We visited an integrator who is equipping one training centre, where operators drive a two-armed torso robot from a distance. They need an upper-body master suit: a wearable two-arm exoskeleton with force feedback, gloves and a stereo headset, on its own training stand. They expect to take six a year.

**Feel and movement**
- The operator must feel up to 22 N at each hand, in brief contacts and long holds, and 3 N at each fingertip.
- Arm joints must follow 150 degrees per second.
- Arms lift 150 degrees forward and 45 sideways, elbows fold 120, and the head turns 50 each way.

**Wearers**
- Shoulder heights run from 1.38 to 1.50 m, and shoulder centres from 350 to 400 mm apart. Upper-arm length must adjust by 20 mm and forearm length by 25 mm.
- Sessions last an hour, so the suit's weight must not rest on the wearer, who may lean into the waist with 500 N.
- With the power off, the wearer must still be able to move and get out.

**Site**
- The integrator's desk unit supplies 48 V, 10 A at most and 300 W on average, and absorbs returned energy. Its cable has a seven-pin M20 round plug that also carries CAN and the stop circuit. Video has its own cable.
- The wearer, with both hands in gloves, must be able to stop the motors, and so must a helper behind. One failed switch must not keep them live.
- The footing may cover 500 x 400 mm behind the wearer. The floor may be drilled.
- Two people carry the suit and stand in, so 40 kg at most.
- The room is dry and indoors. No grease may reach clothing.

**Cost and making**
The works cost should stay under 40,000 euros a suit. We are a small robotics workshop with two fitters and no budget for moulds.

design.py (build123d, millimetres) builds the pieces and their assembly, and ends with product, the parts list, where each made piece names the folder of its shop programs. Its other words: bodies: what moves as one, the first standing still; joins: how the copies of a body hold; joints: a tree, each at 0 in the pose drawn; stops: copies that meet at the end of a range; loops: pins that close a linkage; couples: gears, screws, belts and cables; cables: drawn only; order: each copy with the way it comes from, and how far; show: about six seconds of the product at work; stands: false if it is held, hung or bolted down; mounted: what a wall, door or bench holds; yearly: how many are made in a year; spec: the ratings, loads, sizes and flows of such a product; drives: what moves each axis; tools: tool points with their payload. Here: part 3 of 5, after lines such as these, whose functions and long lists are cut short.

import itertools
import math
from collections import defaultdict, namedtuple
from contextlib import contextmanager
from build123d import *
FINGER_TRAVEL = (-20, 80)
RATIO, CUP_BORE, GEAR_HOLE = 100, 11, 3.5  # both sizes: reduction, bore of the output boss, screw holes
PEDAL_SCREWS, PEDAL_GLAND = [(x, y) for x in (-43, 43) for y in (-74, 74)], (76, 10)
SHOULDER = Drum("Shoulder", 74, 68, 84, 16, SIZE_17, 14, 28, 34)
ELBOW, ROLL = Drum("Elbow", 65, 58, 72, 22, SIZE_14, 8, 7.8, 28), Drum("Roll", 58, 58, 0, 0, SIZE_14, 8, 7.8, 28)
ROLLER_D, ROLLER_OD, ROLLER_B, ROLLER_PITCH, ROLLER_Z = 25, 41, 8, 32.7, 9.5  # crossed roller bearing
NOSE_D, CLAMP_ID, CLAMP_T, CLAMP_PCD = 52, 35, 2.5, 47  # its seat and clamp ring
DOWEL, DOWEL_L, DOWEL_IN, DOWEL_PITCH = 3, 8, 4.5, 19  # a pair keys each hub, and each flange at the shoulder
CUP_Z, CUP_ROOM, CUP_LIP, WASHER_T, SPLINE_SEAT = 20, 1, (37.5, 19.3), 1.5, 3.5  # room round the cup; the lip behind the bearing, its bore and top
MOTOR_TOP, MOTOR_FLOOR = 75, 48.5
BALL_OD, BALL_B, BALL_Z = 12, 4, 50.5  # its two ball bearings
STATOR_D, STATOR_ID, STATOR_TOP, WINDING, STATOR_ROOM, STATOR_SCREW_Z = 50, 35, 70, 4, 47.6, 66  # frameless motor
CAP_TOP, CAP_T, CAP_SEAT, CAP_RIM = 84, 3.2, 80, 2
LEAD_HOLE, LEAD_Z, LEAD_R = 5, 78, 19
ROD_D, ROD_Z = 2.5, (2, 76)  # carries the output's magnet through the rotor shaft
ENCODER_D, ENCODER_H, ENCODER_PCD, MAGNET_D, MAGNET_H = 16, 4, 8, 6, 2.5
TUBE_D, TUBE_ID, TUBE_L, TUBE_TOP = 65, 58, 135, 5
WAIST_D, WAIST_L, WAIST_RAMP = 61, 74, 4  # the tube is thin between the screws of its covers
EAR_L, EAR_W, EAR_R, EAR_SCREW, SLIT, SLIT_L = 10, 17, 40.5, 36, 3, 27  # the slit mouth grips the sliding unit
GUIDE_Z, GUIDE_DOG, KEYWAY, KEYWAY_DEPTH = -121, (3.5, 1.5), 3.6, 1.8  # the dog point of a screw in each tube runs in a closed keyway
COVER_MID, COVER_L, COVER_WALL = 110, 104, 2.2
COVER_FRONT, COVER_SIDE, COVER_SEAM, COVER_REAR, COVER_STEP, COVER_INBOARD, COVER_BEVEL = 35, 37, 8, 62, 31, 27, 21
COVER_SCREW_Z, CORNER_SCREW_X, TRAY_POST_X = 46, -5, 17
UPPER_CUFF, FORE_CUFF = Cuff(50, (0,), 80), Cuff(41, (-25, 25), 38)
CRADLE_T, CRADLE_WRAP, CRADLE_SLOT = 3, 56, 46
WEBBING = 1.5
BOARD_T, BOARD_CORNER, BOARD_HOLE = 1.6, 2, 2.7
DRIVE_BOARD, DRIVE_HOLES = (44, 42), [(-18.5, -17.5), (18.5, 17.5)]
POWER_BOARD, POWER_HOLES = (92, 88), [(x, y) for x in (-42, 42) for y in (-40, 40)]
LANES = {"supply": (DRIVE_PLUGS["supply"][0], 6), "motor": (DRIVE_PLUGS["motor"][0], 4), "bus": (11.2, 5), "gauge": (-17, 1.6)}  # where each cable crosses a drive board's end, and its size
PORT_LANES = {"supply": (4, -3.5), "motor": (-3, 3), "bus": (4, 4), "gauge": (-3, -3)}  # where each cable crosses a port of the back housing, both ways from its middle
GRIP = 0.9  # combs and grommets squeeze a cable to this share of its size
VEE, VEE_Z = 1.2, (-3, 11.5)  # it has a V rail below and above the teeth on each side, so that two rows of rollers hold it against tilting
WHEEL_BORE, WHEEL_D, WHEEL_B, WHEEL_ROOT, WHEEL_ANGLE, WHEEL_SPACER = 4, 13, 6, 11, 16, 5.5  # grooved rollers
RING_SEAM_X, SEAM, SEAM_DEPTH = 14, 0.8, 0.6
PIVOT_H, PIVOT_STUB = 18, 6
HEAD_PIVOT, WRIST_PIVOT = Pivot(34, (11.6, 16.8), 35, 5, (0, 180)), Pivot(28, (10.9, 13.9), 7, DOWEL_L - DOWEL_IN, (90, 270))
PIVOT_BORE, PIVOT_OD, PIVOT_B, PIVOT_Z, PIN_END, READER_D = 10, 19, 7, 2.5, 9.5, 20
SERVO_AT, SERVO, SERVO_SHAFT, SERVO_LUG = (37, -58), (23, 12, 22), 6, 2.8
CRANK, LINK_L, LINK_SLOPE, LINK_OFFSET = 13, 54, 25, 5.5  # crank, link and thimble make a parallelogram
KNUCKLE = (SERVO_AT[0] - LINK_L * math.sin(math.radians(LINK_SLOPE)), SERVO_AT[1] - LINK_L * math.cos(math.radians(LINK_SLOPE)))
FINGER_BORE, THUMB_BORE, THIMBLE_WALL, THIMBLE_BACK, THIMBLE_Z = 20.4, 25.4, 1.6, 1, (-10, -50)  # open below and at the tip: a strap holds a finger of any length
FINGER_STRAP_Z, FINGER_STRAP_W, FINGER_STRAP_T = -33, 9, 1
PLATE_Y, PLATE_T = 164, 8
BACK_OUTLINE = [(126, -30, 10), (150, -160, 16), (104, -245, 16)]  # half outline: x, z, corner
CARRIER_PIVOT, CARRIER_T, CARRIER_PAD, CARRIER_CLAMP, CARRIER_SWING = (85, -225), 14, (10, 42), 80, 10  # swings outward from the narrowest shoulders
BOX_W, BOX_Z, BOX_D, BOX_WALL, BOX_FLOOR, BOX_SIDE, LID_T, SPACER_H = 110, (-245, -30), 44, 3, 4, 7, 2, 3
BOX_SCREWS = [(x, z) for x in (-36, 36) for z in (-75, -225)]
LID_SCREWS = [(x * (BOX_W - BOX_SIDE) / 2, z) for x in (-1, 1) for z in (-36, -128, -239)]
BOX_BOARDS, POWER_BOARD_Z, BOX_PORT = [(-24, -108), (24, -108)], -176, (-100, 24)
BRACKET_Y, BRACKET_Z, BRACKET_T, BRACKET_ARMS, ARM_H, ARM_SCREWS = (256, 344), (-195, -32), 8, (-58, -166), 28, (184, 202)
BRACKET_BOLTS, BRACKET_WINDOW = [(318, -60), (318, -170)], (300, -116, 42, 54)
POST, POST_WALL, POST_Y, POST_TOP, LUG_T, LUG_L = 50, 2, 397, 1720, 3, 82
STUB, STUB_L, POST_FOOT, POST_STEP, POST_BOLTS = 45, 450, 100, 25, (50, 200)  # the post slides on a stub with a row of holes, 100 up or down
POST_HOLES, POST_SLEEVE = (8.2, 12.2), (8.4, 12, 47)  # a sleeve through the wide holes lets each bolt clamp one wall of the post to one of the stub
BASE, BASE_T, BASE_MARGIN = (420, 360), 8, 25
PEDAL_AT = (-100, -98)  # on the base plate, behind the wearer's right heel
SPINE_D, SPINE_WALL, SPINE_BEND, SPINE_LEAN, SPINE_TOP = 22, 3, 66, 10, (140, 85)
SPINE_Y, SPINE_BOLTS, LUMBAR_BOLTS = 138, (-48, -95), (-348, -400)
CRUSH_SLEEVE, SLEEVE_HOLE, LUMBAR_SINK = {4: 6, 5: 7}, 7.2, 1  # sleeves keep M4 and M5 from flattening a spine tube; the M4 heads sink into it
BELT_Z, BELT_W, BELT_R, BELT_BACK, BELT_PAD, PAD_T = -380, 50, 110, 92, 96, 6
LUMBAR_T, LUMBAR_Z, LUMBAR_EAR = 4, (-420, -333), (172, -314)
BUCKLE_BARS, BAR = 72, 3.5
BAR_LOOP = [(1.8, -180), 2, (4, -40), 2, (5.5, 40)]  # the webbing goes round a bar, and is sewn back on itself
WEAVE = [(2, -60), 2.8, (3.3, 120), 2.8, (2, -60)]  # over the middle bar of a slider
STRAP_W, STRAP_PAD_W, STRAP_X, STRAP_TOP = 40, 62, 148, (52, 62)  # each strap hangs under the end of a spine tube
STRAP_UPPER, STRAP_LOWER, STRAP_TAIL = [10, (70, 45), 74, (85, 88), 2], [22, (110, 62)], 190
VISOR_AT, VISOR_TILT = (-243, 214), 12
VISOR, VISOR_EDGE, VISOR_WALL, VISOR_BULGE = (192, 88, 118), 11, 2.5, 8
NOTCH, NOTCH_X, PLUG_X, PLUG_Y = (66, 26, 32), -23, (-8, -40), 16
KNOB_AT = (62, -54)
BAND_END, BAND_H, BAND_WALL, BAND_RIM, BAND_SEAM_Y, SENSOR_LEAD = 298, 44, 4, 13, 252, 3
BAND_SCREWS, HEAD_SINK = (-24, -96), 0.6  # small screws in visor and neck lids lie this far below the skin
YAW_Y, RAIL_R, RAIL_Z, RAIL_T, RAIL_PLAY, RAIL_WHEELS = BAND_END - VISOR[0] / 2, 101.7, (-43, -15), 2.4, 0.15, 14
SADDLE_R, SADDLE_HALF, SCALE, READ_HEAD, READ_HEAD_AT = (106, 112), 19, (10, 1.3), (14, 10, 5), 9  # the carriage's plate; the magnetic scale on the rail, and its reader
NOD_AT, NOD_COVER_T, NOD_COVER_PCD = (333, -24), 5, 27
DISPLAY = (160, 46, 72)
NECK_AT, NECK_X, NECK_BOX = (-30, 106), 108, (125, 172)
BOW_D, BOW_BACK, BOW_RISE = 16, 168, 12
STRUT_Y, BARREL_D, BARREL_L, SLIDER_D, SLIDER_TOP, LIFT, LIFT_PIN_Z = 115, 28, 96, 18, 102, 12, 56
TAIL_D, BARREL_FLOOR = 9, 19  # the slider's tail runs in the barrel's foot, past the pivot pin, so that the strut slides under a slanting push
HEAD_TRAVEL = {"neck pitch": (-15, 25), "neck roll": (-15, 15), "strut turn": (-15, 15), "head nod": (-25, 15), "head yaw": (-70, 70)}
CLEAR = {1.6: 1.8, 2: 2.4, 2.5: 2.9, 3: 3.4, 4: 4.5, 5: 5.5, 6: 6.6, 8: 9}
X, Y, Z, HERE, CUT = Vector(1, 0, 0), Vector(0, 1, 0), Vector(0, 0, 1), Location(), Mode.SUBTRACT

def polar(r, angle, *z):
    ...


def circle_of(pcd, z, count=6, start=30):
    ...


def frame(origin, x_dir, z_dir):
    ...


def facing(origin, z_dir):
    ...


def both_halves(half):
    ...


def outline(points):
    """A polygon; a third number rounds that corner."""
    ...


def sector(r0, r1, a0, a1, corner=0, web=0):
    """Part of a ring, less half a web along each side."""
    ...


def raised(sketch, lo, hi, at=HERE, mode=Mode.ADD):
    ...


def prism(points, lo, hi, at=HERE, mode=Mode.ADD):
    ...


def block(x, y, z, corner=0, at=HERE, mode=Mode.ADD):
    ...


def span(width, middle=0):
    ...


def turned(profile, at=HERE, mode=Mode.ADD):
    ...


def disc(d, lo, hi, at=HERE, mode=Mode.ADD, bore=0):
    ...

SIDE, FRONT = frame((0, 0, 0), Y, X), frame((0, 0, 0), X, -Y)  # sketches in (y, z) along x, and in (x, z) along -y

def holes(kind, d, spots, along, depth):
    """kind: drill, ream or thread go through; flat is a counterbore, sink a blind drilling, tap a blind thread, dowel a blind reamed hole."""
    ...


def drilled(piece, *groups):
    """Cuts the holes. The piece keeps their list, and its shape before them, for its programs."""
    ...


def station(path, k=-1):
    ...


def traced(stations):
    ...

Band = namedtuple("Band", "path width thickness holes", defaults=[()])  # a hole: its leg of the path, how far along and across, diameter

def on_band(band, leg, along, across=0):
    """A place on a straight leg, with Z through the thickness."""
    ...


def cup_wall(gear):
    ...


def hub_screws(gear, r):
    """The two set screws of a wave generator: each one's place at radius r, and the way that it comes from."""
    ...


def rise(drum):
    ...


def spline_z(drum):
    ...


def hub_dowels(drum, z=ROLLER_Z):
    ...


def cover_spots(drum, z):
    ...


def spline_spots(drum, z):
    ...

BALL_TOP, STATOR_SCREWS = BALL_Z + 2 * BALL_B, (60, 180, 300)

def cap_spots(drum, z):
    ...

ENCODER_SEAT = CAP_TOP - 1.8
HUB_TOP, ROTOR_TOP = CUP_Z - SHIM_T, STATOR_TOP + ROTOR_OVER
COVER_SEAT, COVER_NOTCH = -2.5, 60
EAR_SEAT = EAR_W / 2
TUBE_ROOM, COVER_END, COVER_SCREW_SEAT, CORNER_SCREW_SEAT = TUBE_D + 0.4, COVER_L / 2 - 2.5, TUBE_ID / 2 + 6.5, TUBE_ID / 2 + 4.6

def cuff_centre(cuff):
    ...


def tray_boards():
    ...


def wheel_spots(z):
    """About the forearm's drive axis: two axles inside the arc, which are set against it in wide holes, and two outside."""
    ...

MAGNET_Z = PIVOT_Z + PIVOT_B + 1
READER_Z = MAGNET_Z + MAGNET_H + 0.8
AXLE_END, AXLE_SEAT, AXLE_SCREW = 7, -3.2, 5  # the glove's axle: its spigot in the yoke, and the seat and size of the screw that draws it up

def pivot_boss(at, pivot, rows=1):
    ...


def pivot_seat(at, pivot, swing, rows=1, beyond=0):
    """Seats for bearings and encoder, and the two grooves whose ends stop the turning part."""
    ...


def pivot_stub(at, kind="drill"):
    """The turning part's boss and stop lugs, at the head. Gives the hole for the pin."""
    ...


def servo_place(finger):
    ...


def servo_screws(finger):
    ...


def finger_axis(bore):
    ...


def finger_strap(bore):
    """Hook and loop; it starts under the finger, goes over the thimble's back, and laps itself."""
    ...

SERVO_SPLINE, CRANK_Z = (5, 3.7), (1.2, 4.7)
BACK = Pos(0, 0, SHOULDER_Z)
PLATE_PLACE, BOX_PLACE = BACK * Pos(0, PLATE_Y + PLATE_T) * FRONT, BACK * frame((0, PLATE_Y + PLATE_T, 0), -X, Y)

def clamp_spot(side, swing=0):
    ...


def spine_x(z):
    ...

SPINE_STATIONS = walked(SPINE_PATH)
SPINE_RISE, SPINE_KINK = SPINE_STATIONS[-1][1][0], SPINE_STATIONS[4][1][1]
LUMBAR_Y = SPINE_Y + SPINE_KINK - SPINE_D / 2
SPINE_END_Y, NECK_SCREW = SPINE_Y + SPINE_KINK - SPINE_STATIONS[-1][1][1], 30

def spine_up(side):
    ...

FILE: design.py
def spine_run(z):
    return SPINE_RISE - (SPINE_TOP[1] - z) / math.cos(math.radians(SPINE_LEAN))


def spine_place(side):
    up = spine_up(side)
    return BACK * frame(Vector(side * SPINE_TOP[0], SPINE_Y + SPINE_KINK, SPINE_TOP[1]) - up * SPINE_RISE, up, up.cross(-Y))


def make_spine_tube():
    with BuildPart() as tube:
        with BuildLine():
            traced(SPINE_STATIONS)
        with BuildSketch(Plane.YZ):
            Circle(SPINE_D / 2)
            Circle(SPINE_D / 2 - SPINE_WALL, mode=CUT)
        sweep()
        lumbar, back = [(spine_run(z), -SPINE_D / 2, 0) for z in LUMBAR_BOLTS], [(spine_run(z), SPINE_KINK + SPINE_D / 2, 0) for z in SPINE_BOLTS]
        return drilled(tube, *[holes("drill", d, spots, way, depth) for size, spots, way in ((4, lumbar, Y), (5, back, -Y)) for d, depth in ((CLEAR[size], SPINE_D), (SLEEVE_HOLE, SPINE_WALL + 2))],
                       holes("drill", 2.3, [(SPINE_RISE - SPINE_D / 2, SPINE_STATIONS[-1][1][1] - NECK_SCREW, 0)], X, SPINE_WALL + 2))


def make_crush_sleeve(size):
    """From under the screw's head to the far wall of a spine tube."""
    with BuildPart() as sleeve:
        disc(CRUSH_SLEEVE[size], -SPINE_D / 2 - math.sqrt((SPINE_D / 2 - SPINE_WALL) ** 2 - (CRUSH_SLEEVE[size] / 2) ** 2) + LUMBAR_SINK * (size == 4), 0, bore=size + 0.2)
    return sleeve.part


def make_spine_plug():
    r = SPINE_D / 2 - SPINE_WALL + 0.02
    return make_turned([(r - 2, -7), (r, -7, 0.6), (r, 0), (SPINE_D / 2, 0), (SPINE_D / 2, 3, 1.5), (0, 3), (0, 0), (r - 2, 0)])


def make_spine_saddle():
    rise = PLATE_Y - SPINE_Y
    with BuildPart() as saddle:
        block(span(20), span(18), (0, rise - 7), 3)
        disc(SPINE_D, -15, 15, facing((0, 0, rise), X), CUT)
        disc(CLEAR[5], 0, rise, mode=CUT)
    return saddle.part


def make_back_plate():
    with BuildPart() as plate:
        prism(both_halves(BACK_OUTLINE), 0, PLATE_T)
        block(span(48), (-208, -52), (0, PLATE_T), 8, mode=CUT)
        for side in (-1, 1):
            prism([(side * x, z, 8) for x, z in ((48, -52), (98, -52), (88, -112), (122, -128), (92, -196), (48, -200))], 0, PLATE_T, mode=CUT)
        carriers = [(side * CARRIER_PIVOT[0] + x, CARRIER_PIVOT[1] + y, PLATE_T) for side in (-1, 1) for x, y in ((0, 0), clamp_spot(side))]
        return drilled(plate, holes("thread", 6, carriers, -Z, PLATE_T), holes("thread", 4, [(*p, PLATE_T) for p in BOX_SCREWS], -Z, PLATE_T),
                       holes("thread", 5, [(side * spine_x(z), z, PLATE_T) for side in (-1, 1) for z in SPINE_BOLTS], -Z, PLATE_T))


STOP_HOLE, SOCKET_HOLE, PORT_HOLE, HEAD_PORT = 16.2, 20.2, 20, 32


def box_boards():
    return [("Drive board", Pos(*p, BOX_FLOOR + SPACER_H), DRIVE_HOLES) for p in BOX_BOARDS] + [("Power board", Pos(0, POWER_BOARD_Z, BOX_FLOOR + SPACER_H), POWER_HOLES)]


def make_back_housing():
    (lo, hi), half = BOX_Z, BOX_W / 2
    with BuildPart() as housing:
        block(span(BOX_W), BOX_Z, (0, BOX_D), 4)
        block(span(BOX_W - 2 * BOX_SIDE), (lo + BOX_WALL, hi - BOX_WALL), (BOX_FLOOR, BOX_D), 6.5, mode=CUT)
        boards = [(at * Pos(*p, -SPACER_H)).position for _, at, spots in box_boards() for p in spots]
        sides = [group for way in (-1, 1) for group in (holes("thread", 5, [(way * half, z, y - PLATE_Y - PLATE_T) for z in BRACKET_ARMS for y in ARM_SCREWS], X * -way, BOX_SIDE),
                                                        holes("drill", PORT_HOLE, [(way * half, *BOX_PORT)], X * -way, BOX_SIDE))]
        return drilled(housing, holes("drill", CLEAR[4], [(*p, 0) for p in BOX_SCREWS], Z, BOX_FLOOR), holes("thread", 2.5, [p - Z * BOX_FLOOR for p in boards], Z, BOX_FLOOR),
                       holes("tap", 3, [(*p, BOX_D) for p in LID_SCREWS], -Z, 7), holes("drill", STOP_HOLE, [(0, hi, BOX_D / 2)], -Y, BOX_WALL),
                       holes("drill", LEAD_HOLE, [(-HEAD_PORT, hi, BOX_D / 2)], -Y, BOX_WALL), holes("drill", SOCKET_HOLE, [(0, lo, BOX_D / 2 + 2)], Y, BOX_WALL), *sides)


def make_back_lid():
    with BuildPart() as lid:
        block(span(BOX_W - 0.8), BOX_Z, (0, LID_T), 4)  # it comes off between the stand's brackets
        with BuildSketch():  # vents
            with Locations(*[(0, z - 9 * k) for z in (-70, -180) for k in range(4)]):
                SlotOverall(60, 3)
        extrude(amount=LID_T, mode=CUT)
        return drilled(lid, holes("drill", CLEAR[3], [(*p, 0) for p in LID_SCREWS], Z, LID_T))


def make_stand_bracket():
    (front, rear), (lo, hi), tip = BRACKET_Y, BRACKET_Z, ARM_SCREWS[0] - 9
    arms = [p for z in BRACKET_ARMS for p in ((front, z + ARM_H / 2, 5.5), (tip, z + ARM_H / 2, 3), (tip, z - ARM_H / 2, 3), (front, z - ARM_H / 2, 5.5))]
    with BuildPart() as bracket:
        prism([(rear, lo, 2), (rear, hi, 2), (front, hi, 2), *arms, (front, lo, 2)], 0, BRACKET_T)
        block(span(BRACKET_WINDOW[2], BRACKET_WINDOW[0]), span(BRACKET_WINDOW[3], BRACKET_WINDOW[1]), (0, BRACKET_T), 5.5, mode=CUT)
        rows = [(y + dy, z + dz, BRACKET_T) for y, z in BRACKET_BOLTS for dy in (-15, 15) for dz in (-15, 15)]  # spare holes round each bolt
        return drilled(bracket, holes("drill", CLEAR[8], [(*p, BRACKET_T) for p in BRACKET_BOLTS], -Z, BRACKET_T), holes("drill", 4.2, rows, -Z, BRACKET_T),
                       holes("drill", 6.6, [(front + 11, hi - 11 - 17 * k, BRACKET_T) for k in range(3)], -Z, BRACKET_T),
                       holes("drill", CLEAR[5], [(y, z, BRACKET_T) for y in ARM_SCREWS for z in BRACKET_ARMS], -Z, BRACKET_T))


LUG_FRONT, LUG_MID, LUG_LEG = POST_Y - POST / 2 - LUG_L, sum(BRACKET_Z) / 2, LUG_L - 2 * LUG_T
POST_LUG = Band([LUG_LEG, (2 * LUG_T, 90), BOX_W - 4 * LUG_T, (2 * LUG_T, 90), LUG_LEG], BRACKET_Z[1] - BRACKET_Z[0], LUG_T,
                [(leg, along, z - LUG_MID, CLEAR[8]) for y, z in BRACKET_BOLTS for leg, along in ((0, y - LUG_FRONT), (4, LUG_LEG - y + LUG_FRONT))])


POST_L, STUB_HOLES = POST_TOP - BASE_T - POST_FOOT, range(POST_BOLTS[0], POST_BOLTS[1] + 2 * POST_FOOT + 1, POST_STEP)


def make_post(size, length, heights):
    with BuildPart() as post:
        block(span(size), span(size), (0, length), 2 * POST_WALL)
        block(span(size - 2 * POST_WALL), span(size - 2 * POST_WALL), (0, length), POST_WALL, mode=CUT)
        return drilled(post, *[holes("drill", d, [(way * size / 2, 0, z) for z in heights], X * -way, POST_WALL) for d, way in zip(POST_HOLES, (1, -1))])


def make_post_plug():
    with BuildPart() as plug:
        block(span(POST), span(POST), (0, 3), 2 * POST_WALL)
        block(span(POST - 2 * POST_WALL + 0.04), span(POST - 2 * POST_WALL + 0.04), (-12, 0), POST_WALL + 0.02)
        block(span(POST - 9), span(POST - 9), (-12, 0), 2, mode=CUT)
    return plug.part


BASE_ANCHORS = [(x, y) for x in span(BASE[0] - 2 * BASE_MARGIN) for y in span(BASE[1] - 2 * BASE_MARGIN)]


def make_base_plate():
    """It is bolted to the floor; the middle hole vents the post."""
    with BuildPart() as plate:
        block(span(BASE[0]), span(BASE[1]), (0, BASE_T), 15)
        spots = [(*p, BASE_T) for p in (*BASE_ANCHORS, (0, 0))]
        return drilled(plate, holes("drill", 13, spots, -Z, BASE_T), holes("thread", 4, [(PEDAL_AT[0] + x, PEDAL_AT[1] + y, BASE_T) for x, y in PEDAL_SCREWS], -Z, BASE_T))


def make_turned(profile):
    with BuildPart() as part:
        turned(profile)
    return part.part


SUPPLY_SOCKET = [(0, -16), (7, -16), (7, -10), (10, -10), (10, 0), (14, 0), (14, 3), (11, 3), (11, 14), (8, 14), (8, 4), (0, 4)]
SUPPLY_PLUG = [(0, 4), (8.02, 4, 0.5), (8.02, 14), (11.1, 14), (11.1, 7), (14, 7, 1), (14, 31, 1), (9, 31), (5, 52), (0, 52)]


def make_grommet(hole, length, *bores):  # its ribs are left out
    """Rubber, drawn as it is before its hole squeezes it. Each bore is x, y and a diameter."""
    with BuildPart() as grommet:
        turned([(0, -length), (hole / 2 + 0.12, -length, 0.3), (hole / 2 + 0.12, 0), (hole / 2 + 1, 0), (hole / 2 + 1, 1, 0.4), (0, 1)])
        for x, y, d in bores:
            disc(d, -length, 1, Pos(x, y), CUT)
    return grommet.part


def make_port_grommet():
    return make_grommet(PORT_HOLE, BOX_SIDE, *[(*PORT_LANES[name], GRIP * d) for name, (_, d) in LANES.items()])


def port_place(side):
    return BOX_PLACE * frame((-side * BOX_W / 2, *BOX_PORT), Z, X * -side)


def make_ring(bore, outside, height):
    with BuildPart() as ring:
        disc(outside, 0, height, bore=bore)
    return ring.part


# ======================================================================== harness
BELT_Y, BELT_SIDE = LUMBAR_Y - LUMBAR_T, 10
BELT_FRONT = BELT_Y - 2 * BELT_R - BELT_SIDE
BELT_SCREWS, PAD_R, PAD_WRAP = (-40, 40), BELT_R - WEBBING, 22
BELT_HALF = [15, *BAR_LOOP[::-1], 22, (42, 20), *WEAVE, (BELT_R, 70), BELT_SIDE, (BELT_R, 90)]
BELT = Band([*BELT_HALF, BELT_BACK, *BELT_HALF[::-1]], BELT_W, WEBBING, [(len(BELT_HALF), BELT_BACK / 2 + x, 0, CLEAR[4]) for x in BELT_SCREWS])
WAIST_PAD = Band([PAD_T, (PAD_R, PAD_WRAP), BELT_SIDE, (PAD_R, 90), BELT_BACK, (PAD_R, 90), BELT_SIDE, (PAD_R, PAD_WRAP), PAD_T], BELT_PAD, PAD_T, [(4, BELT_BACK / 2 + x, 0, 11) for x in BELT_SCREWS])
STRAP_START, STRAP_SCREWS = frame((0, *STRAP_TOP), -Y, X) * station(STRAP_UPPER, 2).inverse(), [(2, 68, x) for x in (-7, 7)]
CHEST = STRAP_START * station(STRAP_UPPER) * Pos(BUCKLE_BARS, 0)  # at the lower bar of a strap's buckle
STRAP_UNDER = (BELT_Y - WEBBING - (CHEST * station([*STRAP_LOWER, (30, -60)])).position.Y) / math.sin(math.radians(60))

SHOULDER_STRAP = Band([*STRAP_UPPER, *BAR_LOOP, 12], STRAP_W, WEBBING, [(*p, 3.2) for p in STRAP_SCREWS])
SIDE_STRAP = Band([STRAP_TAIL, *BAR_LOOP[::-1], *STRAP_LOWER, STRAP_UNDER, (30, -60), 30], STRAP_W, WEBBING, [(10, 17, 0, CLEAR[4])])
SIDE_STRAP_START = CHEST * station(SIDE_STRAP.path, 6).inverse()
SHOULDER_PAD = Band([STRAP_UPPER[0], (STRAP_UPPER[1][0] - WEBBING, STRAP_UPPER[1][1]), STRAP_UPPER[2], (STRAP_UPPER[3][0] - WEBBING, STRAP_UPPER[3][1]), 60], STRAP_PAD_W, PAD_T, [(*p, 11) for p in STRAP_SCREWS])
HEAD_STRAP, HEAD_STRAP_Y = Band([14, (10, 50), 8, (96, -100), 8, (10, 50), 10], 30, WEBBING), VISOR[1] + 9


def webbing_spots():
    """Where belt and straps are screwed to the lumbar plate."""
    return [(x, BELT_Z) for x in BELT_SCREWS] + [(side * STRAP_X, (SIDE_STRAP_START * on_band(SIDE_STRAP, *SIDE_STRAP.holes[0][:3])).position.Z) for side in (-1, 1)]


def make_lumbar_plate():
    (lo, hi), (wide, top) = LUMBAR_Z, LUMBAR_EAR
    with BuildPart() as plate:
        prism(both_halves([(70, hi, 15), (110, top, 8), (wide, top, 8), (wide, top - 50, 8), (78, lo, 15)]), 0, LUMBAR_T)
        block(span(56), (lo + 20, hi - 20), (0, LUMBAR_T), 10, mode=CUT)
        spots = [(side * spine_x(z), z) for side in (-1, 1) for z in LUMBAR_BOLTS] + webbing_spots()
        return drilled(plate, holes("thread", 4, [(*p, LUMBAR_T) for p in spots], -Z, LUMBAR_T))


def webbing_frame(length, webbing):
    with BuildPart() as loop:
        block(span(length + BAR), span(webbing + 1 + 2 * BAR), (0, BAR), 5)
        block(span(length - BAR), span(webbing + 1), (0, BAR), 1.5, mode=CUT)
        fillet(loop.edges().filter_by(Axis.Z, reverse=True), 1.6)
    return loop.part


def make_buckle(webbing):  # its two halves and their catches are drawn as one piece
    half = webbing / 2
    with BuildPart() as buckle:
        with Locations(*[(x, 0) for x in span(BUCKLE_BARS - 18)]):
            add(webbing_frame(18, webbing))
        prism([(-18, -half - 1, 2), (-6, -half - 1, 4), (10, -half + 9, 4), (18, -half + 9, 2), (18, half - 9, 2), (10, half - 9, 4), (-6, half + 1, 4), (-18, half + 1, 2)], 0.3, 7)
    return buckle.part


def make_belt_slider():
    with BuildPart() as slider:
        add(webbing_frame(22, BELT_W))
        disc(BAR, *span(BELT_W + 1 + BAR), FRONT * Pos(0, BAR / 2))
    return slider.part


# ======================================================================== head
NECK_PIVOT = frame((NECK_X, 0, 0), Y, X)
NECK_OUTLINE = [(34, -37, 6), (34, -9, 6), (22, -1, 8), (13, 24, 8), (-13, 24, 10), (-31, -8, 12), (-31, -26, 6), (-20, -37, 6)]  # y, z about the pitch axis
NECK_POSTS, NECK_LID, NECK_WALL, NECK_LEAD = [(-21, -7), (21, -8)], 2.5, 2.5, (156, 9)
NECK_BEVEL, SOCKET_L = [(NECK_BOX[1], -14), (NECK_BOX[1] - 17, -37)], 38  # the lower outer edge is cut back for the shoulder drum
SOCKET = frame((SPINE_TOP[0], SPINE_END_Y - NECK_AT[0], SPINE_TOP[1] - NECK_AT[1]), spine_up(1), Y)  # for the end of a spine tube
NECK_SCREW_SEAT = SOCKET * frame((-SPINE_D / 2 - 2.8, 0, NECK_SCREW), Y, -X)


def neck_bevel(inset=0):
    (x0, z0), (x1, z1) = NECK_BEVEL
    prism([(x0 - inset, z0), (x1 - inset, z1), (x0 + 5, z1), (x0 + 5, z0)], -50, 50, FRONT, CUT)


def make_neck_housing(side):
    inner, outer = NECK_BOX[0], NECK_BOX[1] - NECK_LID
    with BuildPart() as housing:
        prism(NECK_OUTLINE, inner, outer, SIDE)
        fillet(housing.edges().group_by(Axis.X)[0], 2.4)
        neck_bevel()
        with BuildPart(mode=CUT):
            raised(offset(outline(NECK_OUTLINE), -NECK_WALL, mode=Mode.PRIVATE), inner + NECK_WALL, outer, SIDE)
            neck_bevel(1.25 * NECK_WALL)
        pivot_boss(NECK_PIVOT, HEAD_PIVOT)
        turned([(0, -3), (SPINE_D / 2 + 3.2, -3), (SPINE_D / 2 + 3.2, SOCKET_L, 1), (0, SOCKET_L)], SOCKET)
        for y, z in NECK_POSTS:
            disc(7, inner + 1, outer, SIDE * Pos(y, z))
            disc(1.7, outer - 7, outer, SIDE * Pos(y, z), CUT)
        anchors = [Pos(STRAP_X, -NECK_AT[0], -NECK_AT[1]) * STRAP_START * on_band(SHOULDER_STRAP, *p) for p in STRAP_SCREWS]
        block(span(21, STRAP_X), span(12, anchors[0].position.Y), (anchors[0].position.Z, NECK_OUTLINE[0][1] + 6), 3)  # foot for the shoulder strap
        for anchor in anchors:
            disc(2.3, -9, 0, anchor, CUT)
        disc(SPINE_D + 0.2, 0, 60, SOCKET, CUT)
        pivot_seat(NECK_PIVOT, HEAD_PIVOT, HEAD_TRAVEL["neck pitch"], beyond=4)
        disc(3.2, -5, 0, NECK_SCREW_SEAT, CUT)
        disc(6.4, 0, 8, NECK_SCREW_SEAT, CUT)
        disc(10, 10, 40, facing((NECK_LEAD[0], 0, NECK_LEAD[1]), Y), CUT)  # the encoder's lead
        if side < 0:
            mirror(about=Plane.YZ, mode=Mode.REPLACE)
    return housing.part


def make_neck_lid(side):
    with BuildPart() as lid:
        prism(NECK_OUTLINE, NECK_BOX[1] - NECK_LID, NECK_BOX[1], SIDE)
        fillet(lid.edges().group_by(Axis.X)[-1], 1.8)
        neck_bevel()
        turned([(0, 0), (15, 0), (15, 2, 1), (0, 2)], SIDE * Pos(0, 4, NECK_BOX[1]))
        for y, z in NECK_POSTS:
            disc(CLEAR[2], *NECK_BOX, SIDE * Pos(y, z), CUT)
            disc(4.6, NECK_BOX[1] - HEAD_SINK, NECK_BOX[1], SIDE * Pos(y, z), CUT)
        if side < 0:
            mirror(about=Plane.YZ, mode=Mode.REPLACE)
    return lid.part


STRUT = Pos(0, STRUT_Y - NECK_AT[0], BOW_RISE)  # about the neck's pitch axis
ROLL_PIVOT, TURN_PIVOT, NOD_PIVOT = frame((0, BARREL_D / 2, 0), Z, Y), frame((0, 0, SLIDER_TOP), Y, Z), frame((-PIVOT_STUB / 2, 0, 0), Z, -X)
NECK, HEADSET = BACK * Pos(0, *NECK_AT), BACK * Pos(0, *VISOR_AT) * Rot(VISOR_TILT, 0, 0)
NOD, YAW = HEADSET * Pos(0, *NOD_AT), frame((0, YAW_Y, 0), Y, Z)  # in the headset, the rail's X points backward
NOD_SCREWS = circle_of(NOD_COVER_PCD, 0, 3, 30)


def make_neck_bow():
    leg, slope = NECK_X - BOW_D / 2 - 0.5, Rot(math.degrees(math.atan2(BOW_RISE, BOW_BACK)), 0, 0)
    with BuildPart() as bow:
        with BuildLine(Plane(slope)):
            FilletPolyline((leg, 8), (leg, BOW_BACK + 0.6), (-leg, BOW_BACK + 0.6), (-leg, 8), radius=82)
        with BuildSketch(Plane(slope * facing((leg, 8, 0), Y))):
            Circle(BOW_D / 2)
        sweep()
        for side in (-1, 1):
            disc(BOW_D + 5, 0, 22, slope * facing((side * leg, 48, 0), Y))  # collars
        pivot_boss(STRUT * ROLL_PIVOT, HEAD_PIVOT)
        pivot_seat(STRUT * ROLL_PIVOT, HEAD_PIVOT, HEAD_TRAVEL["neck roll"], beyond=2)
        return drilled(bow, *[pivot_stub(frame((side * NECK_X, 0, 0), Y, X * side)) for side in (-1, 1)])


def make_strut_barrel():
    r, top = BARREL_D / 2, BARREL_L - BARREL_D / 2
    with BuildPart() as barrel:
        turned([(0, -r), (r - 3, -r, 1), (r - 3, r + 2), (r + 2, r + 2, 1), (r + 2, r + 22, 1), (r - 1, r + 22), (r - 1, top, 1), (0, top)])
        pin = pivot_stub(ROLL_PIVOT, "sink")
        turned([(0, -r), (TAIL_D / 2 + 0.2, -r), (TAIL_D / 2 + 0.2, BARREL_FLOOR, 0.5), (SLIDER_D / 2 + 0.2, BARREL_FLOOR), (SLIDER_D / 2 + 0.2, top - 0.5), (SLIDER_D / 2 + 0.7, top), (0, top)], mode=CUT)
        disc(2.96, -r, r, facing((0, 0, LIFT_PIN_Z), X), CUT)
        return drilled(barrel, pin)


def make_strut_slider():
    end, shoulder = LIFT - BARREL_D / 2, BARREL_FLOOR + LIFT + 1
    with BuildPart() as slider:
        turned([(0, end), (TAIL_D / 2, end, 0.8), (TAIL_D / 2, shoulder, 0.8), (SLIDER_D / 2, shoulder, 0.8), (SLIDER_D / 2, SLIDER_TOP - 1), (0, SLIDER_TOP - 1)])
        with BuildSketch(Plane.YZ):  # the cross pin ends the stroke
            with Locations((0, LIFT_PIN_Z)):
                SlotCenterToCenter(2 * LIFT - 0.3, 3.3, rotation=90)
        extrude(amount=SLIDER_D, both=True, mode=CUT)
        return drilled(slider, pivot_stub(TURN_PIVOT, "sink"))


def make_head_knuckle():
    nod = (NECK * STRUT).inverse() * NOD
    y, z = nod.position.Y, nod.position.Z
    with BuildPart() as knuckle:
        pivot_boss(TURN_PIVOT, HEAD_PIVOT)
        pivot_boss(nod * NOD_PIVOT, HEAD_PIVOT)
        prism([(y - 6, z - 12), (-12, SLIDER_TOP + 6), (6, SLIDER_TOP + 6, 2), (6, SLIDER_TOP + PIVOT_H + 2, 6), (y + 12, z + 8)], -PIVOT_H - 1, -9, SIDE)
        pivot_seat(TURN_PIVOT, HEAD_PIVOT, HEAD_TRAVEL["strut turn"], beyond=30)
        pivot_seat(nod * NOD_PIVOT, HEAD_PIVOT, [-a for a in HEAD_TRAVEL["head nod"][::-1]])
        for spot in NOD_SCREWS:
            disc(1.7, PIVOT_H - 7, PIVOT_H, nod * NOD_PIVOT * Pos(spot), CUT)
    return knuckle.part


def make_nod_cover():
    with BuildPart() as cover:
        turned([(0, 3.4), (READER_D / 2, 3.4), (READER_D / 2, 0), (HEAD_PIVOT.d / 2 - 0.6, 0), (HEAD_PIVOT.d / 2 - 0.6, NOD_COVER_T, 1.2), (0, NOD_COVER_T)])
        block(span(3.4), (0, HEAD_PIVOT.d), (0, 3.4), mode=CUT)  # way out for the encoder's lead
        return drilled(cover, holes("drill", CLEAR[2], NOD_SCREWS, Z, NOD_COVER_T), holes("flat", 4.6, [(x, y, 2) for x, y, _ in NOD_SCREWS], Z, NOD_COVER_T))


RAIL_MID, RAIL_FACE, SCALE_HALF = sum(RAIL_Z) / 2, RAIL_R + RAIL_T / 2, HEAD_TRAVEL["head yaw"][1] + READ_HEAD_AT + 5
RAIL_END = HEAD_TRAVEL["head yaw"][1] + RAIL_WHEELS + math.degrees(math.asin(WHEEL_D / 2 / (RAIL_R - WHEEL_B / 2)))


def on_rail(angle, r, z):
    """In the headset, with Z pointing away from the head's axis."""
    return YAW * Rot(0, 0, angle) * frame((r, 0, z), Y, X)


def rail_wheels(r):
    """The lower pair, then the upper."""
    return [[on_rail(a, r, z + way * (WHEEL_ROOT / 2 + RAIL_PLAY)) for a in (-RAIL_WHEELS, RAIL_WHEELS)] for z, way in zip(RAIL_Z, (-1, 1))]


def make_head_carriage():
    wheels, (y, z) = [at for pair in rail_wheels(RAIL_R) for at in pair], NOD_AT
    with BuildPart() as carriage:
        raised(sector(*SADDLE_R, -SADDLE_HALF, SADDLE_HALF), RAIL_Z[0] - WHEEL_D, RAIL_Z[1] + WHEEL_D, YAW)
        block(span(2 * SADDLE_R[0] * math.sin(math.radians(SADDLE_HALF))), (RAIL_Z[0] - WHEEL_D, RAIL_Z[1] + WHEEL_D), (-NOD_AT[0], 0), 8, FRONT, Mode.INTERSECT)
        for at in wheels:
            disc(WHEEL_BORE + 2.6, WHEEL_B / 2, SADDLE_R[1] - RAIL_R, at)
            disc(9, SADDLE_R[0] - RAIL_R + 1, SADDLE_R[1] - RAIL_R, at)
            disc(WHEEL_BORE + 0.1, 0, SADDLE_R[1] - RAIL_R, at, CUT)
        prism([(YAW_Y + SADDLE_R[0] + 1, RAIL_Z[1] + 11), (y, z + 14), (y, z - 14), (YAW_Y + SADDLE_R[0] + 1, RAIL_Z[0] - 8)], *span(PIVOT_STUB), SIDE)
        block(span(READ_HEAD[0] + 0.2), span(READ_HEAD[1] + 0.2), (-2, 10), at=on_rail(READ_HEAD_AT, SADDLE_R[0], RAIL_MID), mode=CUT)
        return drilled(carriage, pivot_stub(Pos(0, *NOD_AT) * NOD_PIVOT))


def make_yaw_scale():
    with BuildPart() as tape:
        raised(sector(RAIL_FACE + 0.05, RAIL_FACE + SCALE[1], -SCALE_HALF, SCALE_HALF), *span(SCALE[0], RAIL_MID), YAW)
    return tape.part


def make_read_head():
    with BuildPart() as reader:
        block(span(READ_HEAD[0]), span(READ_HEAD[1]), (0, READ_HEAD[2]))
    return reader.part


KNOB_SEAT, BAND_SCREW_Y = VISOR[0] / 2 - 7, VISOR[1] - 8


def make_visor():
    wide, deep, high = VISOR

    def body(inset):
        half, rear = wide / 2 - inset, deep + inset
        with BuildPart() as solid:
            with BuildSketch(Plane.XY.offset(-inset)):
                with BuildLine():
                    ThreePointArc((-half, VISOR_BULGE + inset), (0, inset), (half, VISOR_BULGE + inset))
                    Polyline((half, VISOR_BULGE + inset), (half, rear), (-half, rear), (-half, VISOR_BULGE + inset))
                make_face()
            extrude(amount=2 * inset - high, dir=Z)
            fillet(solid.edges().filter_by(lambda e: e.center().Y < rear - 1), VISOR_EDGE - inset)
            block(span(NOTCH[0] + 2 * inset, NOTCH_X), (-NOTCH[2] - inset, 20), (-NOTCH[1] - inset, 5), 5 + inset, FRONT, CUT)  # notch for the plugs
            for x in ((KNOB_SEAT - inset, wide), (-wide, inset - KNOB_SEAT)):  # recesses for the knobs
                block((KNOB_AT[0] - 15 - inset, deep + 30), span(30 + 2 * inset, KNOB_AT[1]), x, 14 + inset, SIDE, CUT)
        return solid.part

    with BuildPart() as visor:
        add(body(0))
        add(body(VISOR_WALL), mode=CUT)
        for side in (-1, 1):
            disc(14, DISPLAY[0] / 2, KNOB_SEAT - 1, facing((0, *KNOB_AT), X * side))
        for x, size in zip(PLUG_X, (14, 6)):
            block(span(size + 0.6, x), span(6.6, PLUG_Y), (-NOTCH[2] - VISOR_WALL, -NOTCH[2]), mode=CUT)
        for side in (-1, 1):
            for z in BAND_SCREWS:
                disc(4.6, wide / 2 - HEAD_SINK, wide / 2, facing((0, BAND_SCREW_Y, z), X * side), CUT)
        return drilled(visor, *[holes("drill", CLEAR[4], [(side * KNOB_SEAT, *KNOB_AT)], X * -side, 10) + holes("drill", CLEAR[2], [(side * wide / 2, BAND_SCREW_Y, z) for z in BAND_SCREWS], X * -side, VISOR_WALL)
                                for side in (-1, 1)])


BAND_CLIPS, BAND_CLIP_SCREWS, BAND_CLIP_SEAT = [frame((-VISOR[0] / 2, y, z), Y, -X) for y, z in ((140, -21), (176, -24))], [(0, -8), (0, 8)], 2.6


def make_band_clip():
    with BuildPart() as clip:
        block(span(16), span(24), (0, 5), 2)
        fillet(clip.edges().group_by(Axis.Z)[-1], 1.2)
        block(span(16), span(GRIP * SENSOR_LEAD), (0, SENSOR_LEAD), mode=CUT)
        return drilled(clip, holes("drill", CLEAR[2], [(*p, 0) for p in BAND_CLIP_SCREWS], Z, 5), holes("flat", 4.6, [(*p, BAND_CLIP_SEAT) for p in BAND_CLIP_SCREWS], Z, 5))


def make_headband():
    wide, deep, high = VISOR
    half, start, inside = wide / 2, deep + 0.8, wide / 2 - VISOR_WALL

    def plan(inset, front, corner=0):
        with BuildSketch() as shape:
            add(outline(both_halves([(half - inset, front, corner), (half - inset, YAW_Y)])))
            with Locations((0, YAW_Y)):
                Circle(half - inset)
        return shape.sketch

    with BuildPart() as band:
        raised(plan(0, start - 20), -high, 0)
        fillet(band.edges().group_by(Axis.Z)[-1].filter_by(lambda e: e.center().Y > start), 6)
        prism([(start, 5), (BAND_END + 5, 5), (BAND_END + 5, -BAND_H), (196, -BAND_H, 70), (146, -84, 60), (122, 3 - high, 12), (start, 3 - high)], -wide, wide, SIDE, Mode.INTERSECT)
        raised(plan(BAND_WALL, deep), -high, -4, mode=CUT)
        raised(plan(BAND_RIM, deep + 28, 45), -5, 0, mode=CUT)  # the head stands through the rim
        with BuildPart(mode=CUT):  # seam
            block(span(wide), span(SEAM, BAND_SEAM_Y), (-BAND_H, 0))
            turned([(0, -BAND_H), (half - SEAM_DEPTH, -BAND_H), (half - SEAM_DEPTH, -SEAM_DEPTH, 3.3), (0, -SEAM_DEPTH)], YAW, CUT)
        (lo, hi), back, v = RAIL_Z, RAIL_FACE - RAIL_T, RAIL_T / 2
        section = [(half - 1, lo + 7), (back, lo + 7), (back, lo + v), (RAIL_R, lo), (RAIL_FACE, lo + v), (RAIL_FACE, hi - v), (RAIL_R, hi), (back, hi - v), (back, hi - 7), (half - 1, hi - 7)]
        revolve(YAW * Rot(0, 0, -RAIL_END - 1) * Plane.XZ.location * outline(section), Axis(YAW.position, Z), 2 * RAIL_END + 2)
        for angles in ((RAIL_END, RAIL_END + 4), (-RAIL_END - 4, -RAIL_END)):  # the rail's ends stop the rollers
            raised(sector(half - 2, RAIL_FACE + SCALE[1], *angles), -BAND_H, -6, YAW)
        for side in (-1, 1):
            for z in BAND_SCREWS:  # tabs that reach into the visor
                block((side * (inside - 5), side * inside), (BAND_SCREW_Y - 6, start + 8), span(12, z))
                disc(1.7, inside - 5, inside, facing((0, BAND_SCREW_Y, z), X * side), CUT)
            block((side * (half - 2), side * wide), span(12, 118), span(14, -20), mode=CUT)  # window of the size adjuster, whose ratchet is left out
        for clip, spot in itertools.product(BAND_CLIPS, BAND_CLIP_SCREWS):
            disc(1.7, -BAND_WALL, 0, clip * Pos(*spot), CUT)
        for y in (HEAD_STRAP_Y + 1.5, BAND_END - BAND_WALL - 3):  # slots for the head strap
            block(span(HEAD_STRAP.width + 1), span(3, y), (-4, 0), mode=CUT)
    return band.part


def make_display():
    wide, deep, high = DISPLAY
    front, floor = NOTCH[1] + VISOR_WALL + 1, -NOTCH[2] - VISOR_WALL - 0.5
    with BuildPart() as unit:
        block(span(wide), span(high, KNOB_AT[1]), (-front - deep, -front), 8, FRONT)
        block(span(NOTCH[0] - 8, NOTCH_X), (PLUG_Y - 6, front), (floor - 14, floor))
        for side in (-1, 1):
            turned([(0, 0), (22, 0), (22, 18, 2), (18, 18), (18, 15), (0, 17)], facing((side * 32, front + deep, KNOB_AT[1]), Y))
        for x, size in zip(PLUG_X, (14, 6)):
            block(span(size - 0.02, x), span(5.98, PLUG_Y), (floor - 7, floor), mode=CUT)
        return drilled(unit, *[holes("thread", 4, [(side * wide / 2, *KNOB_AT)], X * -side, 9) for side in (-1, 1)])


def make_plug(size):
    with BuildPart() as plug:
        block(span(size + 6), span(10), (0, 12 + size * 0.8), 2.5)
        block(span(size), span(6), (-9.5, 0))
    return plug.part


# ======================================================================== standard fasteners
HEADS = {"Cap screw": {1.6: (3, 1.6), 2: (3.8, 2), 2.5: (4.5, 2.5), 3: (5.5, 3), 4: (7, 4), 5: (8.5, 5), 6: (10, 6), 8: (13, 8)},
         "Button screw": {2.5: (4.7, 1.4), 3: (5.7, 1.65), 4: (7.6, 2.2), 5: (9.5, 2.75)}, "Tapping screw": {2.2: (4.2, 1.8), 2.9: (5.5, 2.4)}, "Knob": {4: (16, 5)}}


def socket(size, top, depth):
    with BuildSketch() as key:
        RegularPolygon(size / 2, 6, major_radius=False)
    raised(key.sketch, top - depth, top, mode=CUT)


def make_screw(kind, d, length):
    across, high = HEADS[kind][d]
    edge = 0.1 * high if kind in ("Cap screw", "Knob") else 0.65 * high
    tip = [(0.1 * d, -length), (d / 2, 0.8 * d - length)] if kind == "Tapping screw" else [(d / 2, -length, 0.12 * d)]
    with BuildPart() as screw:
        turned([(0, -length), *tip, (d / 2, 0), (across / 2, 0), (across / 2, high, edge), (0, high)])
        socket(0.8 * d if kind == "Cap screw" else 0.6 * d, high, 0.55 * high)
    return screw.part


def make_set_screw(d, length, dog=None):
    tip = [(dog[0] / 2, -length), (dog[0] / 2, dog[1] - length), (d / 2, dog[1] - length, 0.3)] if dog else [(d / 2, -length, 0.12 * d)]
    with BuildPart() as screw:
        turned([(0, -length), *tip, (d / 2, 0), (0, 0)])
        socket(d / 2, 0, 0.4 * d)
    return screw.part


def make_nut(d, flats, height):
    with BuildPart() as nut:
        with BuildSketch():
            RegularPolygon(flats / 2, 6, major_radius=False)
            Circle(d / 2, mode=CUT)
        extrude(amount=height)
    return nut.part


def make_pin(d, length, head=None):
    with BuildPart() as pin:
        turned([(0, 0), (d / 2, 0, 0.1 * d), (d / 2, length) if head else (d / 2, length, 0.1 * d), (0, length)])
        if head:
            disc(head[0], length, length + head[1])
    return pin.part


# ======================================================================== where each copy goes, on which body, and in what order
PLACES, BODIES, JOINS, ORDER = defaultdict(list), defaultdict(list, frame=[]), [], [[]]
JOINTS, STOPS, LOOPS, COUPLES, DRIVES, TOOLS = [], [], [], [], [], []
SIDES = {-1: "Right", 1: "Left"}


def point(at, *p):
    return list((at * Pos(*p or (0, 0, 0))).position)


def direction(at, way):
    return list((at * Pos(way)).position - at.position)


def placed(piece, body, at):
    PLACES[piece].append(at)
    BODIES[body].append(f"{piece}-{len(PLACES[piece])}")
    return BODIES[body][-1]


def step(names, at, way, travel):
    ORDER[-1].append({"put": names, "from": direction(at, way), "travel": travel})
    return names


def put(piece, body, at, way=Z, travel=40):
    return step([placed(piece, body, at)], at, way, travel)[0]


def drive_in(screw, body, at, spots, way=Z, travel=30):
    """Screws with their heads on the spots; they come from way."""
    # Every machine screw gets medium thread locker, which isn't listed under the joins
    return step([placed(screw, body, at * facing(spot, way)) for spot in spots], at, way, travel)


def put_unit(first, second, at, way=Z, travel=40, turned_to=None):
    """The fixed and the moving part of a bought unit, each as (piece, body)."""
    return step([placed(*first, at), placed(*second, turned_to or at)], at, way, travel)


def dowel(body, at, spots, way):
    """Dowels in the face whose normal is way; the next piece shuts them in."""
    step([placed("Dowel 3x8", body, at * facing(Vector(spot) - way * DOWEL_IN, way)) for spot in spots], at, way, 12)


def join(a, b, how):
    JOINS.append([a, b, how])


@contextmanager
def aside(name, at=None, way=Z, travel=60):
    """A group that is built on the bench, and then brought in if at is given."""
    ORDER.append([])
    yield
    steps = ORDER.pop()
    ORDER[-1].append({"group": name, "steps": steps})
    if at is not None:
        step([f"@{name}"], at, way, travel)


def hinge(name, on, moves, at, axis, travel=None, drawn=0, **words):
    JOINTS.append({"name": name, "type": "hinge", "on": on, "moves": moves, "at": point(at), "axis": direction(at, axis), **({"range": [a - drawn for a in travel]} if travel else {}), **words})


def free_hinge(name, on, moves, at, axis, travel, between, drawn=0, **words):
    """The wearer moves it, between the ends of its pivot's groove."""
    hinge(name, on, moves, at, axis, travel, drawn, holds_by="hand", **words)
    STOPS.extend({"joint": name, "at": a - drawn, "between": between} for a in travel)


def fit_drum(joint, drum, fixed, moving, housing, eye, side, cap_turn=0, eye_copy=None):
    """One drive, built up from its output. housing and eye are the frames of its two halves."""
    gear, rotor, motor = drum.gear, f"{joint} rotor", housing * Pos(0, 0, rise(drum))
    sized = lambda piece: f"Shoulder {piece.lower()}" if drum is SHOULDER else piece
    eye_copy, washer_z = eye_copy or put(f"{drum.name} eye", moving, eye), CUP_Z + 7 * cup_wall(gear)
    dowel(moving, eye, hub_dowels(drum), Z)
    with aside(f"{joint} bearing", eye):
        gear_housing = put(f"{drum.name} gear housing", fixed, housing)
        put_unit(("Crossed roller outer ring", fixed), ("Crossed roller inner ring", moving), housing * Pos(0, 0, ROLLER_Z), -Z, 20)
        ring = housing * Pos(0, 0, ROLLER_Z - CLAMP_T / 2)
        step([placed("Roll clamp ring", fixed, ring) if drum is ROLL else placed(f"{joint.split()[1].title()} clamp ring", fixed, ring * Rot(90 - 90 * side, 0, 0))], housing, -Z, 15)
        drive_in("Button screw M2.5x8", fixed, housing, circle_of(CLAMP_PCD, ROLLER_Z - CLAMP_T), -Z, 15)
        put(sized("Output hub"), moving, eye, Z, 50)
    put(sized("Friction shim"), moving, eye * Pos(0, 0, HUB_TOP))
    with aside(f"{joint} cup", eye, Z, 40):
        cup = put(sized("Flexspline"), moving, eye * Pos(0, 0, spline_z(drum)) * Rot(0, 0, 30))
        join(put(sized("Torque gauge"), moving, eye * Pos(0, 0, CUP_Z + cup_wall(gear) / 2), -Z, 10), cup, "glue")
    put(sized("Cup washer"), moving, eye * Pos(0, 0, washer_z))
    drive_in("Cap screw M3x20", moving, eye, circle_of(gear.bolts, washer_z + WASHER_T), Z, 50)
    put(sized("Circular spline"), fixed, housing * Pos(0, 0, spline_z(drum)) * Rot(0, 0, 180 / gear.screws), Z, 20)
    shell = motor * Rot(0, 0, 180 * (drum is ROLL))  # the roll unit's keyway lies at the back
    with aside(f"{joint} motor", housing, Z, 25):
        motor_housing = put("Slim motor housing" if drum is ELBOW else f"{drum.name} motor housing", fixed, shell)
        for k in range(2):
            outer, _ = put_unit(("Rotor bearing outer ring", fixed), ("Rotor bearing inner ring", rotor), motor * Pos(0, 0, BALL_Z + k * BALL_B), Z, 30)
            join(outer, motor_housing, "glue")
        with aside(f"{joint} shaft", housing, -Z, 40):
            shaft = put(sized("Rotor shaft"), rotor, motor)
            wave = put(sized("Wave generator"), rotor, housing * Pos(0, 0, spline_z(drum)), -Z, 15)
            for spot, way in hub_screws(gear, gear.shaft / 2 + 4):
                drive_in("Set screw M3x4", rotor, housing * Pos(0, 0, spline_z(drum)), [spot], way, 20)
        with aside(f"{joint} magnets", housing, Z, 25):
            hub = put("Rotor hub", rotor, motor)
            magnets = put(sized("Motor rotor"), rotor, motor * Pos(0, 0, ROTOR_TOP), -Z, 20)
        join(hub, shaft, "press")
    drive_in("Cap screw M3x16", fixed, motor, spline_spots(drum, MOTOR_FLOOR), Z, 50)
    stator = put(sized("Motor stator"), fixed, motor * Pos(0, 0, STATOR_TOP - drum.stack) * Rot(0, 0, cap_turn), Z, 28)
    for angle in STATOR_SCREWS:  # the stator lies in heat paste, and comes out again to free the spline's screws
        drive_in("Set screw M3x3", fixed, shell, [polar(STATOR_D / 2 + 3, angle, STATOR_SCREW_Z)], Vector(polar(1, angle)), 12)
    rod = put(sized("Encoder rod"), moving, eye, Z, 85)
    magnet = put("Encoder magnet", moving, eye * Pos(0, 0, ROD_Z[1] + rise(drum) - MAGNET_H), Z, 10)
    for a, b in ((magnets, hub), (rod, eye_copy), (magnet, rod)):
        join(a, b, "glue")
    top = motor * Rot(0, 0, cap_turn)
    with aside(f"{joint} cap", top, Z, 15):
        cap = put(f"{drum.name} cap", fixed, top)
        join(put("Long lead grommet" if drum is SHOULDER else "Lead grommet", fixed, top * (Pos(LEAD_R, 0, CAP_TOP) if drum is ROLL else facing((drum.motor / 2, 0, LEAD_Z), X)), Z, 6), cap, "press")
        put("Absolute encoder", fixed, top * Pos(0, 0, CAP_TOP - CAP_T - ENCODER_H), -Z, 15)
        drive_in("Cap screw M1.6x4", fixed, top, circle_of(ENCODER_PCD, ENCODER_SEAT, 3), Z, 10)
    drive_in("Cap screw M2x10", fixed, motor, cap_spots(drum, CAP_SEAT), Z, 18)
    if drum is not ROLL:
        put(f"{drum.name} drum cover", moving, eye * Rot(0, 0, (side - 1) * COVER_NOTCH), -Z, 12)
        drive_in("Cap screw M2x6", moving, eye, cover_spots(drum, COVER_SEAT), -Z, 14)
    return Drive(joint, drum, fixed, moving, housing, stator, magnets, wave, cup, motor_housing)


Drive = namedtuple("Drive", "joint drum fixed moving at stator rotor wave cup motor_housing")


def driven(drive, axis, travel, drawn):
    """The motor sets the shoulder's lasting torque, as its reducer would carry 31 N m; below it the reducer does, where the motors would give 17. The board limits the peak to 5.6 A."""
    hinge(drive.joint, drive.fixed, drive.moving, drive.at, axis, travel, drawn)
    hinge(f"{drive.joint} rotor", drive.fixed, f"{drive.joint} rotor", drive.at, axis)
    COUPLES.append({"follows": f"{drive.joint} rotor", "drive": drive.joint, "ratio": -RATIO, "between": [drive.wave, drive.cup], "unit": True})
    DRIVES.append({"joint": drive.joint, "by": [drive.stator, drive.rotor], "rated": drive.drum.rated, "peak": drive.drum.peak, "speed": 180, "brake": False})


def fit_pivot(host, stub, at, sensing=True, rows=1):
    """host and stub: (copy, body). The host is already in place, the stub's piece beside it."""
    for k in range(rows):
        outer, _ = put_unit(("Pivot bearing outer ring", host[1]), ("Pivot bearing inner ring", stub[1]), at * Pos(0, 0, PIVOT_Z + k * PIVOT_B), Z, 28)
        join(outer, host[0], "glue")
    pin, top = put("Pivot pin" if rows == 1 else "Glove axle", stub[1], at, Z, 34), at * Pos(0, 0, (rows - 1) * PIVOT_B)
    if rows == 1:
        join(pin, stub[0], "press")
    else:
        drive_in("Button screw M5x12", stub[1], at, [(0, 0, AXLE_SEAT)], -Z, 16)
    if sensing:
        join(put("Encoder magnet", stub[1], top * Pos(0, 0, MAGNET_Z), Z, 14), pin, "glue")
        join(put("Pivot encoder", host[1], top * Pos(0, 0, READER_Z), Z, 12), host[0], "glue")


def fit_finger(who, finger, hand, at, curl):
    name, swing = f"{who} {finger.name}", Rot(0, curl, 0)
    cup, strap, bore = ("Thumb thimble", "Thumb strap", THUMB_BORE) if finger.name == "thumb" else ("Thimble", "Finger strap", FINGER_BORE)
    crank_body, link_body, thimble_body = f"{name} crank", f"{name} link", f"{name} thimble"
    servo = at * servo_place(finger)
    crank = at * Pos(servo_place(finger).position) * swing * frame((0, 0, 0), X, Y * -finger.way)
    thimble = at * Pos(KNUCKLE[0], finger.y, KNUCKLE[1]) * swing
    eye = thimble * Pos(CRANK, 0, 0) * swing.inverse()
    link = eye * frame((0, 0, 0), (SERVO_AT[0] - KNUCKLE[0], 0, SERVO_AT[1] - KNUCKLE[1]), Y * finger.offset)
    with aside(name):
        case, output = put_unit(("Finger servo", hand), ("Finger servo output", crank_body), servo)
        horn = put("Finger crank", crank_body, crank, Z, 10)
        drive_in("Cap screw M2x6", crank_body, crank, [(0, 0, CRANK_Z[1])], Z, 12)
        step([placed("Finger link", link_body, link)], crank, Z, 12)
        pin = put("Headed pin 2x8", crank_body, crank * Pos(CRANK, 0, CRANK_Z[0]), Z, 12)  # its head keeps the link on
        cap = put(cup, thimble_body, thimble, -Z, 20)
        join(put("Knurled pin 2x10", thimble_body, eye * facing((0, -5, 0), Y), Z, 14), cap, "press")
    ORDER[-1].append({"put": [f"@{name}"], "path": [direction(at, way) for way in (X * 6, X * 3 - Z * 14, X * 45)]})  # the thimble slides onto its tongue
    drive_in("Tapping screw 2.2x6.5", hand, at, [spot + X for spot in servo_screws(finger)], X, 14)
    join(horn, output, "press")  # the crank sits on the servo's spline, drawn plain, under its screw
    join(pin, horn, "press")
    hinge(name, hand, crank_body, crank, Z * -finger.way, FINGER_TRAVEL, curl)
    hinge(f"{name} link", crank_body, link_body, crank * Pos(CRANK, 0, CRANK_Z[1]), Z * -finger.way)
    hinge(f"{name} knuckle", hand, thimble_body, thimble, Y)
    LOOPS.append({"between": [link_body, thimble_body], "at": point(eye), "axis": direction(eye, Y)})
    DRIVES.append({"joint": name, "by": [case, output], "rated": 0.18, "peak": 0.36, "speed": 400, "brake": False})
    join(put("Knurled pin 2x10", thimble_body, thimble * facing((0, -5 * finger.way, 0), Y * finger.way), Z, 10.5), cap, "press")
    band = finger_strap(bore)
    threaded(placed(strap, thimble_body, thimble * Pos(finger_axis(bore), -bore / 2 - FINGER_STRAP_T, FINGER_STRAP_Z) * station(band.path, 2).inverse()), cap)


def fit_covers(side, body, link, tube, cuff, rear):
    """Cradle, straps, drive boards and covers of one link; link is the frame of its tube's axis."""
    at = link * Pos(0, 0, -COVER_MID) * Rot(90 - 90 * side, 0, 0)
    join(put("Tube grommet", body, at * facing((0, WAIST_D / 2, 0), Y), Z, 6), tube, "press")
    cradle = put("Upper arm cradle" if cuff is UPPER_CUFF else "Forearm cradle", body, at, -X, 70)
    drive_in("Button screw M3x6", body, at, [(-COVER_SCREW_SEAT, 0, z) for z in span(2 * COVER_SCREW_Z)], -X, 12)
    for board in tray_boards():
        put("Drive board", body, at * board, Z, 30)
        drive_in("Tapping screw 2.2x6.5", body, at * board, [(*p, BOARD_T) for p in DRIVE_HOLES], Z, 12)
    put(rear, body, at, Y, 60)
    drive_in("Tapping screw 2.9x9.5", body, at, [(x, COVER_REAR, 0) for x in (-TRAY_POST_X, TRAY_POST_X)], Y, 14)
    put("Front cover", body, at, X, 55)
    drive_in("Button screw M3x6", body, at, [(COVER_SCREW_SEAT, 0, z) for z in span(2 * COVER_SCREW_Z)], X, 12)
    drive_in("Cap screw M2x4", body, at, [(CORNER_SCREW_X, -CORNER_SCREW_SEAT, z) for z in span(2 * COVER_SCREW_Z)], -Y, 10)
    for z in cuff.straps:
        start = at * Pos(cuff_centre(cuff), 0, z) * Rot(0, 0, CRADLE_SLOT - 2) * Pos(cuff.r - 0.2, -3) * Rot(0, 0, 90)
        threaded(placed("Upper arm strap" if cuff is UPPER_CUFF else "Forearm strap", body, start), cradle)
    return at


def threaded(band, *onto):
    ORDER[-1].append({"put": [band], "in_place": "threaded"})
    for other in onto:
        join(band, other, "sew")  # each end goes round a bar and back on itself, stitched or with hook and loop; the folds are left out
    return band


def fit_slide(name, body, moves, tube, unit, at, side, travel):
    """A unit in its link tube: the guide screw keys it and ends its travel, and the pinch screw closes the tube's slit mouth on it."""
    guide, = drive_in("Guide screw M5x6", body, at, [(0, side * (TUBE_ID / 2 - GUIDE_DOG[1] + 6.1), GUIDE_Z)], Y * side, 10)
    drive_in("Cap screw M4x16", body, at, [(EAR_SCREW, EAR_SEAT, EAR_L / 2 - TUBE_L)], Y, 22)
    JOINTS.append({"name": name, "type": "slide", "on": body, "moves": moves, "at": point(at, 0, 0, -TUBE_L), "axis": direction(at, -Z), "range": list(travel), "holds_by": [tube, unit]})
    STOPS.extend({"joint": name, "at": end, "between": [unit, guide]} for end in travel)

def fit_rollers(body, at, which, way, screw):
    """Two axles, each with a roller on either rail and a spacer between them."""
    for piece, z in (("Ring roller", VEE_Z[1]), ("Roller spacer", VEE_Z[0] + WHEEL_B / 2), ("Ring roller", VEE_Z[0])):
        step([placed(piece, body, at * Pos(spot)) for spot in wheel_spots(z)[which]], at, way, 18)
    drive_in(screw, body, at, wheel_spots(VEE_Z[0] - WHEEL_B / 2)[which], -Z, 34)


ARM_BODIES = ("carrier", "shoulder", "upper arm", "roll unit", "elbow housing", "forearm", "forearm unit", "ring", "yoke", "hand")
Limb = namedtuple("Limb", "abductor abductor_eye beam flexor flexor_eye upper roll flange elbow elbow_eye fore sleeve ring yoke hand upper_cover fore_cover")
